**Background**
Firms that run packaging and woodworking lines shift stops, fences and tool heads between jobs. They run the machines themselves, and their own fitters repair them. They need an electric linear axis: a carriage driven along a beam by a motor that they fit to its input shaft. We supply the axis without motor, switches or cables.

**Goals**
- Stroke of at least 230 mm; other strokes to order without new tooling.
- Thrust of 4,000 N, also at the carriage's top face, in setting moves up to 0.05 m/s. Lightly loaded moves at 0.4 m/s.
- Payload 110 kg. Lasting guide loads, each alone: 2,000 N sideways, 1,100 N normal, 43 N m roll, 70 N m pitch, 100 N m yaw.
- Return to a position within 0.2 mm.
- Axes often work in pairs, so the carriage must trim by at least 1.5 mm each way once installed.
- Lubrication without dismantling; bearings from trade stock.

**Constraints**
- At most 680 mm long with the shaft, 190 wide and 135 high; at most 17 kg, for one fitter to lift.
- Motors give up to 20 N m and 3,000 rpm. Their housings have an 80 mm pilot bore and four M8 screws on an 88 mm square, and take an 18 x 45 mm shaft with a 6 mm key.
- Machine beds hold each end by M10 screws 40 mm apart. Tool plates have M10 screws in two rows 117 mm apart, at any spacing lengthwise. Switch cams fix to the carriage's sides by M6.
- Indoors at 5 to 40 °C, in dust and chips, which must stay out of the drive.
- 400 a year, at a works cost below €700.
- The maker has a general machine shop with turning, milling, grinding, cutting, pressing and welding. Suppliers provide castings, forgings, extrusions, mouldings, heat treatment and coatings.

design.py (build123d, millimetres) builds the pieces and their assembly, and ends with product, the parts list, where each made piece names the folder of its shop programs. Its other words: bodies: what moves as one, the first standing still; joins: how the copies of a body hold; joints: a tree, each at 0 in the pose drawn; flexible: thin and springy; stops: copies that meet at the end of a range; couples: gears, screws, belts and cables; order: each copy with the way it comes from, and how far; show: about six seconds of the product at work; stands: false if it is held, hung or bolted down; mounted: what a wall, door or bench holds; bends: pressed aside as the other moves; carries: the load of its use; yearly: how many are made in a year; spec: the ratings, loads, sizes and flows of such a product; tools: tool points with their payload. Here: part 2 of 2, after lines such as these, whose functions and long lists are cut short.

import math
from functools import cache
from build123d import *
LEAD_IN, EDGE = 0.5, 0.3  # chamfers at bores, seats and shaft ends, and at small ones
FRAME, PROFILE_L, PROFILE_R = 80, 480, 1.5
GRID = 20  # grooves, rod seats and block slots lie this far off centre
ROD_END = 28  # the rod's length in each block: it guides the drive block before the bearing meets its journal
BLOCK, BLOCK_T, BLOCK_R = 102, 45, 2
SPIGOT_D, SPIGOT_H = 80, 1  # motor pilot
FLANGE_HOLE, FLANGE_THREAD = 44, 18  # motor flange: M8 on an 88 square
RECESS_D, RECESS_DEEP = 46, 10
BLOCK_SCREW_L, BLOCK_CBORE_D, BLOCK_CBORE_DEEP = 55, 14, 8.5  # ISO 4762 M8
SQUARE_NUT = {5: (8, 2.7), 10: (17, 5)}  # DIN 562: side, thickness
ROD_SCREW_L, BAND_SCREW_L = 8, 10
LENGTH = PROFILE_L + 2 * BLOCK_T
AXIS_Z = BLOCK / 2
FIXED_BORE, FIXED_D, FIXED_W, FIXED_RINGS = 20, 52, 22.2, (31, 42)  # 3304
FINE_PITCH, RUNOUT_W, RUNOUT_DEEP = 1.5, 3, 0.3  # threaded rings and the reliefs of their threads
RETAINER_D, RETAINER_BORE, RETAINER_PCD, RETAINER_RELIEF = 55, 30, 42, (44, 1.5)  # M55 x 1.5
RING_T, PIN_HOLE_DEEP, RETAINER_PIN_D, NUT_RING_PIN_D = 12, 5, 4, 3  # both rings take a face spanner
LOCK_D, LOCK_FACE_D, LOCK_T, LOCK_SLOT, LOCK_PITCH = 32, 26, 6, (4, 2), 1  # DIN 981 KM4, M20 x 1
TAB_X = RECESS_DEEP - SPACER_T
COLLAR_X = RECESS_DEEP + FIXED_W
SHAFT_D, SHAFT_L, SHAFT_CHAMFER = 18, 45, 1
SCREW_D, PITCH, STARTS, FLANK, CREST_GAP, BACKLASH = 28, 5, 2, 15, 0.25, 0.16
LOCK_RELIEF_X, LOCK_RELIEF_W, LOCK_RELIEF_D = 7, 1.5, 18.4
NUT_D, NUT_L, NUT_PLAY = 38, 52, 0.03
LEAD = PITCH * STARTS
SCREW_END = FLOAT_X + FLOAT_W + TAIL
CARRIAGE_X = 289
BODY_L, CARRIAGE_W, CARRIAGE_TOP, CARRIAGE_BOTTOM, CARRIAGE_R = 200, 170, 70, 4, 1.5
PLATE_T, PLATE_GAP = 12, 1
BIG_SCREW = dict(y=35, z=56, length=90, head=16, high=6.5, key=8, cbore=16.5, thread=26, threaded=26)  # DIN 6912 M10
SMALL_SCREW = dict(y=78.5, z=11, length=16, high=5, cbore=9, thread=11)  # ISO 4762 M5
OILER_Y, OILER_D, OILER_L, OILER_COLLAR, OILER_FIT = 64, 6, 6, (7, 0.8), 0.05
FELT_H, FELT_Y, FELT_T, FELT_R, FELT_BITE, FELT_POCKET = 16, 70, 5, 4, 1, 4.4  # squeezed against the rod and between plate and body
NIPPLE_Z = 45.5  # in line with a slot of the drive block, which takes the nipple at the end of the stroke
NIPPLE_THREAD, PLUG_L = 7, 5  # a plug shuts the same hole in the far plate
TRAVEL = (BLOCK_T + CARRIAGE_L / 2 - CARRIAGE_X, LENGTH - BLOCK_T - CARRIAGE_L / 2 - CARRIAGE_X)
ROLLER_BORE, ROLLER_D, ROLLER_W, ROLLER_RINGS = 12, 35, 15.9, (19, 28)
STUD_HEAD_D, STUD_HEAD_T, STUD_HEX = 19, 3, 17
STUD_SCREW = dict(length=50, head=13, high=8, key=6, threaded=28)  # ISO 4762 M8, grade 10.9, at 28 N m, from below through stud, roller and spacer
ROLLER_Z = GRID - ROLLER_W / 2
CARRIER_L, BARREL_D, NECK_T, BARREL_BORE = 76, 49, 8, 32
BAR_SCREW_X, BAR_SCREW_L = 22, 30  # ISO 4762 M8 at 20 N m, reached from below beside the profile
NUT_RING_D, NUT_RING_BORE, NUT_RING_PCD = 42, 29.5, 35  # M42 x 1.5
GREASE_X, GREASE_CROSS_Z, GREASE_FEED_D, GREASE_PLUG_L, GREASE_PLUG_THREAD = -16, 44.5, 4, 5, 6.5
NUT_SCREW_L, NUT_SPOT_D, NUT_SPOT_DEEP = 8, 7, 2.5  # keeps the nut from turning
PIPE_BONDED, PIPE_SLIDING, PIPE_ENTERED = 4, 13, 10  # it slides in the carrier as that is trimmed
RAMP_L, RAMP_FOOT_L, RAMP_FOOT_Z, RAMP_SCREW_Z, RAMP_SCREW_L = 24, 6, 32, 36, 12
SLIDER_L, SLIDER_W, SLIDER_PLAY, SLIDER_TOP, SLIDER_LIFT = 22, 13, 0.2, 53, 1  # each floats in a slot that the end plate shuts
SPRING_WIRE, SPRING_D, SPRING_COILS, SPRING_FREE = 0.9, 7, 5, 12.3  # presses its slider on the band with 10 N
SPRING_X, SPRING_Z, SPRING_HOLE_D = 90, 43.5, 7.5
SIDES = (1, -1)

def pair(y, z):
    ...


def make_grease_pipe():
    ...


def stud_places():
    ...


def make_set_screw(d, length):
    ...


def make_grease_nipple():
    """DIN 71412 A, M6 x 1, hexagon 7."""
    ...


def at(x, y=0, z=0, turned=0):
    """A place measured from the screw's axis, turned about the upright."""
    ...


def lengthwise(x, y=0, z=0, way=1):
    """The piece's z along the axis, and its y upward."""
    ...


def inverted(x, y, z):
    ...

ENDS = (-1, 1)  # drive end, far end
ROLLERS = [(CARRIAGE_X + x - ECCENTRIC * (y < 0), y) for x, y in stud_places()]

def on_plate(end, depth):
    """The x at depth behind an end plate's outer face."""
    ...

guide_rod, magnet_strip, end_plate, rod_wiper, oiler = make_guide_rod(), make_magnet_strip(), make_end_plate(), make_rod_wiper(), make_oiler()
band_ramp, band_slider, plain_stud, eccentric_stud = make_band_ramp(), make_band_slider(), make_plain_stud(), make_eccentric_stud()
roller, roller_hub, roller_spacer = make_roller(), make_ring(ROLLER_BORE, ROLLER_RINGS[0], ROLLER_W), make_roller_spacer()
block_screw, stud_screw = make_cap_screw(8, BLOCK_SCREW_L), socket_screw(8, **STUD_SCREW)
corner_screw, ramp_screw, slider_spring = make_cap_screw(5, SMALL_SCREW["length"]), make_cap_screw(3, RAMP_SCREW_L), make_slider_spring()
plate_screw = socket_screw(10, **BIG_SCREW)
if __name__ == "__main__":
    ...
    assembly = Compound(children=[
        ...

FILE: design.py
        *[at(CARRIAGE_X, turned=angle) * band_slider for angle in (180, 0)],  # Band slider
        *[at(CARRIAGE_X + end * SPRING_X, 0, SPRING_Z) * slider_spring for end in ENDS],  # Slider spring
        *[at(x, y, ROLLER_Z) * plain_stud for x, y in ROLLERS[:2]],  # Plain stud
        *[at(x, y, ROLLER_Z) * eccentric_stud for x, y in ROLLERS[2:]],  # Eccentric stud
        *[at(x, y, ROLLER_Z) * roller for x, y in ROLLERS],  # Roller
        *[at(x, y, ROLLER_Z) * roller_hub for x, y in ROLLERS],  # Roller hub
        *[at(CARRIAGE_X + x, y, ROLLER_Z + ROLLER_W) * roller_spacer for x, y in stud_places()],  # Roller spacer
        *[inverted(CARRIAGE_X + x, y, ROLLER_Z - STUD_HEAD_T) * stud_screw for x, y in stud_places()],  # Stud screw
        *[at(on_plate(end, 0), turned=90 + 90 * end) * end_plate for end in ENDS],  # End plate
        *[lengthwise(on_plate(end, BIG_SCREW["high"]), y, z, end) * plate_screw for end in ENDS for y, z in pair(BIG_SCREW["y"], BIG_SCREW["z"])],  # Plate screw
        *[lengthwise(on_plate(end, SMALL_SCREW["high"]), y, z, end) * corner_screw for end in ENDS for y, z in pair(SMALL_SCREW["y"], SMALL_SCREW["z"])],  # Corner screw
        *[lengthwise(on_plate(end, PLATE_T - FELT_POCKET / 2), 0, GRID, side) * rod_wiper for end in ENDS for side in SIDES],  # Rod wiper
        *[lengthwise(on_plate(end, 0), y, z, end) * oiler for end in ENDS for y, z in pair(OILER_Y, GRID)],  # Oiler
        lengthwise(on_plate(-1, 0), GRID, NIPPLE_Z, -1) * make_grease_nipple(),  # Grease nipple-1
        lengthwise(on_plate(-1, PLATE_T - PIPE_BONDED), GRID, NIPPLE_Z) * make_grease_pipe(),  # Grease pipe-1
        lengthwise(on_plate(1, 0), -GRID, NIPPLE_Z) * make_set_screw(6, PLUG_L),  # Plate plug-1
    ])


# ---------------------------------------------------------------- product


def made(name, material, finish, **more):
    return {name: {"folder": name.lower().replace(" ", "_"), "material": material, "finish": finish, **more}}


def thread(male, d, pitch, start, end, axis=(0, 0, 1)):
    return [{"male": male, "d": d, "pitch": pitch, "from": [start * a for a in axis], "to": [end * a for a in axis]}]


def copies(name, *numbers):
    return [f"{name}-{n}" for n in numbers]


def put(names, way, travel, **more):
    return {"put": names, "from": way, "travel": travel, **more}


PLUS_X, MINUS_X, PLUS_Y, MINUS_Y, ABOVE, BELOW = [1, 0, 0], [-1, 0, 0], [0, 1, 0], [0, -1, 0], [0, 0, 1], [0, 0, -1]
FOUR = (1, 2, 3, 4)
STUDS = copies("Plain stud", 1, 2) + copies("Eccentric stud", 1, 2)
DEGREES_PER_MM = -360 / LEAD
FIXED_BEARING = "double-row angular contact ball bearing 3304-2RS, 20 x 52 x 22.2"
TRACK_ROLLER = "track roller bearing LFR5201-12-2Z, 12 x 35 x 15.9"
EXTRUDED, WROUGHT, TURNED = "aluminium 6063-T6", "aluminium 6061-T6", "free-cutting steel 11SMnPb30"
CLEAR, BLACK = "aluminium", "black anodised"

# THRUST takes 12 N m well greased and 19.5 N m nearly dry; 2400 rpm gives 0.4 m/s, but the bronze nut doesn't bear both at once.
# The guide takes SIDE_LOAD, NORMAL_LOAD, 43 N m of roll, 70 N m of pitch or 100 N m of yaw in lasting service, one at a time:
# together their shares add up to 1 at most. THRUST at the carriage's top is 280 N m of pitch, and is for slow or standing work. Ratings
THRUST, SIDE_LOAD, NORMAL_LOAD, PAYLOAD_KG, INPUT_NM = 4000, 2000, 1100, 110, 20

# The axis is sold bare: motor, brake, encoder, limit switches, cables and the guard over the gaps between carriage and blocks
# belong to the machine that it is built into. At 7.1 degrees of lead a well greased screw can run back under load, so upright use needs
# a brake that holds at least 8 N m, and so does a level axis that must hold a load with the motor off.
product = {
    "name": "ELT 80 linear axis, trapezoidal screw Tr 28 x 10",
    "yearly": 400,
    "pieces": {
        **made("Profile", EXTRUDED, CLEAR),
        **made("Guide rod", "hardened shaft steel", "steel"),
        **made("Drive block", EXTRUDED, BLACK, threads=thread(False, RETAINER_D, FINE_PITCH, COLLAR_X - LEAD_IN + RUNOUT_W, BLOCK_T, PLUS_X)),
        **made("Far block", EXTRUDED, BLACK),
        **made("Bearing retainer", TURNED, "blackened steel", threads=thread(True, RETAINER_D, FINE_PITCH, 0, RING_T)),
        **made("Cover band", "stainless spring steel 301", "stainless steel", flexible=True),  # hard-rolled, and so magnetic
        **made("Lead screw", "steel C45", "steel", threads=thread(True, FIXED_BORE, LOCK_PITCH, 0, LOCK_RELIEF_X)),
        **made("Bearing spacer", TURNED, "blackened steel"),
        **made("Carriage body", EXTRUDED, CLEAR),
        **made("End plate", WROUGHT, BLACK),
        **made("Nut carrier", WROUGHT, "aluminium", threads=thread(False, NUT_RING_D, FINE_PITCH, NUT_L / 2 - LEAD_IN + RUNOUT_W, CARRIER_L / 2, PLUS_X)),
        **made("Clamp bar", "mild steel S235", "blackened steel"),
        **made("Lead nut", "phosphor bronze", "bronze"),
        **made("Nut ring", TURNED, "blackened steel", threads=thread(True, NUT_RING_D, FINE_PITCH, 0, RING_T)),
        **made("Band ramp", "acetal (POM)", "white plastic"),
        **made("Band slider", "acetal (POM)", "white plastic"),
        **made("Slider spring", "spring steel", "steel"),
        **made("Plain stud", "alloy steel 42CrMo4", "blackened steel"),
        **made("Eccentric stud", "alloy steel 42CrMo4", "blackened steel"),
        **made("Roller spacer", TURNED, "blackened steel"),
        **made("Rod wiper", "felt", "grey felt"),
        **made("Grease pipe", "brass C360", "brass"),
        "Fixed bearing outer": {"bought": FIXED_BEARING, "material": "steel", "finish": "blackened steel", "grams": 165},
        "Fixed bearing inner": {"bought": FIXED_BEARING, "material": "steel", "finish": "steel", "grams": 65},
        "Floating bearing outer": {"bought": "BEARING 6203"},
        "Floating bearing inner": {"bought": "BEARING 6203"},
        "Roller": {"bought": TRACK_ROLLER, "material": "steel", "finish": "steel", "grams": 50},
        "Roller hub": {"bought": TRACK_ROLLER, "material": "steel", "finish": "steel", "grams": 18},
        "Tab washer": {"bought": "tab washer DIN 5406 MB4", "material": "steel", "finish": "blackened steel", "grams": 3},
        "End cap": {"bought": "end cover VK 40x7, NBR on a steel cup", "material": "rubber NBR", "finish": "black rubber", "grams": 12},
        "Lock nut": {"bought": "slotted nut DIN 981 KM4 M20x1", "material": "steel", "finish": "steel", "grams": 19, "threads": thread(False, FIXED_BORE, LOCK_PITCH, 0, LOCK_T)},
        "Key": {"bought": "parallel key DIN 6885 A 6x6x40", "material": "steel", "finish": "steel", "grams": 11},
        "Circlip": {"bought": "circlip DIN 471 17x1", "material": "spring steel", "finish": "blackened steel", "grams": 1, "flexible": True},
        "Magnetic strip": {"bought": "self-adhesive magnetic strip 2.5 x 1.5 x 480", "material": "bonded ferrite", "finish": "black plastic", "grams": 7},
        "Grease nipple": {"bought": "grease nipple DIN 71412 A M6x1", "material": "steel", "finish": "zinc steel", "grams": 3, "threads": thread(True, 6, 1, 0, -5.5)},
        "Oiler": {"bought": "drive-in ball oiler DIN 3410 F 6", "material": "steel", "finish": "zinc steel", "grams": 1},
        "Rod clamp nut": {"bought": "square nut DIN 562 M10", "material": "steel", "finish": "zinc steel", "grams": 8, "threads": thread(False, 10, 1.5, 0, -SQUARE_NUT[10][1])},
        "Band clamp nut": {"bought": "square nut DIN 562 M5", "material": "steel", "finish": "zinc steel", "grams": 1, "threads": thread(False, 5, 0.8, 0, -SQUARE_NUT[5][1])},
        "Plate screw": {"bought": "low-head socket screw DIN 6912 M10x90", "material": "steel", "finish": "zinc steel", "grams": 60, "threads": thread(True, 10, 1.5, BIG_SCREW["threaded"] - BIG_SCREW["length"], -BIG_SCREW["length"])},
        "Stud screw": {"bought": "socket screw ISO 4762 M8x50, grade 10.9", "material": "steel", "finish": "blackened steel", "grams": 25, "threads": thread(True, 8, 1.25, STUD_SCREW["threaded"] - STUD_SCREW["length"], -STUD_SCREW["length"])},
        "Block screw": {"bought": f"ISO4762 M8x{BLOCK_SCREW_L}", "finish": "zinc steel"},
        "Clamp screw": {"bought": f"ISO4762 M8x{BAR_SCREW_L}"},
        "Corner screw": {"bought": f"ISO4762 M5x{SMALL_SCREW['length']}", "finish": "zinc steel"},
        "Ramp screw": {"bought": f"ISO4762 M3x{RAMP_SCREW_L}"},
        "Rod clamp screw": {"bought": f"ISO4026 M10x{ROD_SCREW_L}", "finish": "zinc steel"},
        "Band clamp screw": {"bought": f"ISO4026 M5x{BAND_SCREW_L}", "finish": "zinc steel"},
        "Nut set screw": {"bought": f"ISO4026 M6x{NUT_SCREW_L}"},
        "Plate plug": {"bought": f"ISO4026 M6x{PLUG_L}", "finish": "zinc steel"},
        "Grease plug": {"bought": f"ISO4026 M5x{GREASE_PLUG_L}"},
    },
    "bodies": {
        "frame": ["Profile-1"],
        "screw": ["Lead screw-1", "Fixed bearing inner-1", "Bearing spacer-1", "Tab washer-1", "Lock nut-1", "Key-1", "Floating bearing inner-1", "Circlip-1"],
        "carriage": [
            "Carriage body-1", "Nut carrier-1", "Lead nut-1", "Nut ring-1", "Nut set screw-1", "Grease plug-1", "Grease nipple-1", "Grease pipe-1", "Plate plug-1", *STUDS,
            *[copy for name in ("Clamp bar", "Band ramp", "Ramp screw", "Band slider", "Slider spring", "End plate") for copy in copies(name, 1, 2)],
            *[copy for name in ("Clamp screw", "Roller hub", "Roller spacer", "Stud screw", "Plate screw", "Corner screw", "Rod wiper", "Oiler") for copy in copies(name, *FOUR)],
        ],
        **{f"roller {n}": [f"Roller-{n}"] for n in FOUR},
    },
    # both threaded rings and all screws but the clamp and plate screws are set with medium threadlocker, and are listed only as threads
    "joins": [
        *[[strip, "Profile-1", "glue"] for strip in copies("Magnetic strip", 1, 2)],
        *[[f"Oiler-{n}", f"End plate-{(n + 1) // 2}", "press"] for n in FOUR],
        ["End cap-1", "Far block-1", "press"],
        ["Key-1", "Lead screw-1", "press"],
        ["Fixed bearing inner-1", "Lead screw-1", "press"],
        ["Floating bearing inner-1", "Lead screw-1", "press"],
        ["Circlip-1", "Lead screw-1", "snap"],
        ["Grease pipe-1", "End plate-1", "glue"],  # retaining compound, which also seals it
        ["Grease plug-1", "Nut carrier-1", "glue"],  # the same in its thread, which the grease would creep along
    ],
    "joints": [
        {"name": "input", "type": "hinge", "on": "frame", "moves": "screw", "at": [RECESS_DEEP + FIXED_W / 2, 0, AXIS_Z], "axis": PLUS_X, "range": sorted(mm * DEGREES_PER_MM for mm in TRAVEL)},
        {"name": "travel", "type": "slide", "on": "frame", "moves": "carriage", "at": [CARRIAGE_X, 0, AXIS_Z + GRID], "axis": PLUS_X, "range": list(TRAVEL)},
        *[{"name": f"roller {n}", "type": "hinge", "on": "carriage", "moves": f"roller {n}", "at": [x, y, AXIS_Z + GRID], "axis": ABOVE} for n, (x, y) in zip(FOUR, ROLLERS)],
    ],
    "stops": [
        {"joint": "travel", "at": TRAVEL[0], "between": ["End plate-1", "Drive block-1"]},
        {"joint": "travel", "at": TRAVEL[1], "between": ["End plate-2", "Far block-1"]},
    ],
    "couples": [
        {"follows": "travel", "drive": "input", "ratio": 1 / DEGREES_PER_MM, "starts": STARTS, "between": ["Lead nut-1", "Lead screw-1"]},
        # the eccentric studs press the rollers on the rods; they turn only to be set, and have no joints
        *[{"follows": f"roller {n}", "drive": "travel", "friction": True, "between": [f"Roller-{n}", f"Guide rod-{(n + 1) // 2}"]} for n in FOUR],
    ],
    "bends": [["Cover band-1", copy] for copy in ["Nut carrier-1", *[c for name in ("Band ramp", "Band slider", "Slider spring", "End plate") for c in copies(name, 1, 2)]]],
    "tools": [{"on": "Carriage body-1", "at": [CARRIAGE_X, 0, AXIS_Z + CARRIAGE_TOP], "payload_kg": PAYLOAD_KG}],
    "carries": [{"on": ["Carriage body-1"], "newtons": NORMAL_LOAD}],
    "stands": False,
    "mounted": ["Drive block-1", "Far block-1"],
    "order": [
        {"put": ["Profile-1"]},
        put(copies("Guide rod", 1, 2), MINUS_X, PROFILE_L + 2 * ROD_END),
        put(copies("Magnetic strip", 1, 2), ABOVE, 10),
        {"group": "carrier", "steps": [
            {"put": ["Nut carrier-1"]},
            put(["Lead nut-1"], PLUS_X, CARRIER_L),
            put(["Nut set screw-1"], BELOW, 15),
            put(["Nut ring-1"], PLUS_X, 20),
            put(["Grease plug-1"], PLUS_Y, 10),
            *[put([f"{name}-{n}"], way, 30) for n, way in ((1, MINUS_X), (2, PLUS_X)) for name in ("Band ramp", "Ramp screw")],
        ]},
        *[{"group": f"roller {n}", "steps": [{"put": [f"Roller-{n}", f"Roller hub-{n}"]}, put([stud], BELOW, 30)]} for n, stud in zip(FOUR, STUDS)],
        {"group": "carriage", "steps": [
            {"put": ["Carriage body-1"]},
            put(copies("Roller spacer", *FOUR), BELOW, 40),
            *[put([f"@roller {n}"], BELOW, 45) for n in FOUR],
            put(copies("Stud screw", *FOUR), BELOW, 65),
            put(["Cover band-1"], BELOW, 70),  # laid in the upturned body, so that the carrier's fork takes it
            put(["@carrier"], BELOW, 70),
            put(copies("Clamp bar", 1, 2), BELOW, 45),
            put(copies("Clamp screw", *FOUR), BELOW, 60),  # snug; tightened last, with the carriage at the drive block, where the screw centres the nut
        ]},
        put(["@carriage"], MINUS_X, LENGTH),
        put(["Lead screw-1"], MINUS_X, SCREW_END, lead=LEAD, at=[0, 0, AXIS_Z]),
        *[{"group": f"slider {n}", "steps": [{"put": [f"Band slider-{n}"]}, put([f"Slider spring-{n}"], ABOVE, SPRING_FREE)]} for n in (1, 2)],
        put(["@slider 1"], MINUS_X, SLIDER_L + 5),
        put(["@slider 2"], PLUS_X, SLIDER_L + 5),
        {"group": "near plate", "steps": [
            {"put": ["End plate-1"]},
            put(["Grease pipe-1"], PLUS_X, 10),
            put(["Grease nipple-1"], MINUS_X, 10),
            put(copies("Oiler", 1, 2), MINUS_X, 10),
            put(copies("Rod wiper", 1, 2), PLUS_X, 10),
        ]},
        put(["@near plate"], MINUS_X, CARRIAGE_X + SHAFT_L),
        put(copies("Plate screw", 1, 2) + copies("Corner screw", 1, 2), MINUS_X, 100),
        {"group": "far plate", "steps": [
            {"put": ["End plate-2"]},
            put(["Plate plug-1"], PLUS_X, 10),
            put(copies("Oiler", 3, 4), PLUS_X, 10),
            put(copies("Rod wiper", 3, 4), MINUS_X, 10),
        ]},
        put(["@far plate"], PLUS_X, LENGTH - CARRIAGE_X),
        put(copies("Plate screw", 3, 4) + copies("Corner screw", 3, 4), PLUS_X, 100),
        put(["Floating bearing inner-1", "Floating bearing outer-1"], PLUS_X, 25),
        put(["Circlip-1"], PLUS_X, 10),
        put(["Far block-1"], PLUS_X, 35),
        put(copies("Block screw", 5, 6, 7, 8), PLUS_X, 70),
        {"group": "drive end", "steps": [
            {"put": ["Drive block-1"]},
            put(["Fixed bearing outer-1", "Fixed bearing inner-1"], PLUS_X, BLOCK_T),
            put(["Bearing retainer-1"], PLUS_X, 20),
        ]},
        put(["@drive end"], MINUS_X, BLOCK_T + SHAFT_L + 5),  # started on the rods, then pressed on by the inner ring, with the screw backed up through the far block
        put(["End cap-1"], PLUS_X, 25),
        put(copies("Block screw", *FOUR), MINUS_X, 70),
        put(["Bearing spacer-1"], MINUS_X, 60),
        {"put": ["Tab washer-1"], "path": [[-TAB_X - 3, 0, 0], [0, 0, 0.7], [-SHAFT_L, 0, 0]]},  # its tab passes over the shaft off centre
        put(["Lock nut-1"], MINUS_X, 60),  # the washer's tooth is bent into its slot afterwards
        put(copies("Rod clamp nut", 1, 2) + ["Band clamp nut-1"], MINUS_X, 50),
        put(copies("Rod clamp nut", 3, 4) + ["Band clamp nut-2"], PLUS_X, 50),
        put(copies("Rod clamp screw", 1, 3), PLUS_Y, 15),
        put(copies("Rod clamp screw", 2, 4), MINUS_Y, 15),
        put(copies("Band clamp screw", 1, 2), ABOVE, 15),
        put(["Key-1"], ABOVE, 10),
    ],
    "show": [
        {"move": {"input": 120 * DEGREES_PER_MM}, "seconds": 1.5},
        {"move": {"input": -128 * DEGREES_PER_MM}, "seconds": 3},
        {"move": {"input": 0}, "seconds": 1.5},
    ],
    "spec": {
        "size": [SHAFT_L + LENGTH + SPIGOT_H, CARRIAGE_W, AXIS_Z + CARRIAGE_TOP],
        "grams": 14300,
        "mates": [["Drive block-1", f"holes {2 * FLANGE_HOLE}"]],
        # no motor is fitted: rated is the most that the buyer's motor may put on the shaft
        "work": [{"drive": "input", "by": "motor", "out": "travel", "travel": TRAVEL[1] - TRAVEL[0], "newtons": THRUST, "rated": 1000 * INPUT_NM}],
        "flows": [{"of": "grease", "bar": 10, "in": [on_plate(-1, -8), GRID, AXIS_Z + NIPPLE_Z], "out": [CARRIAGE_X + GREASE_X, 0, AXIS_Z + SCREW_D / 2 + 2], "bore": 1.5}],
        "loads": [
            {"on": "Carriage body-1", "newtons": SIDE_LOAD, "way": PLUS_Y},
            {"on": "Carriage body-1", "newtons": THRUST, "way": PLUS_X},
            {"joint": "input", "newton_metres": INPUT_NM},
        ],
    },
}
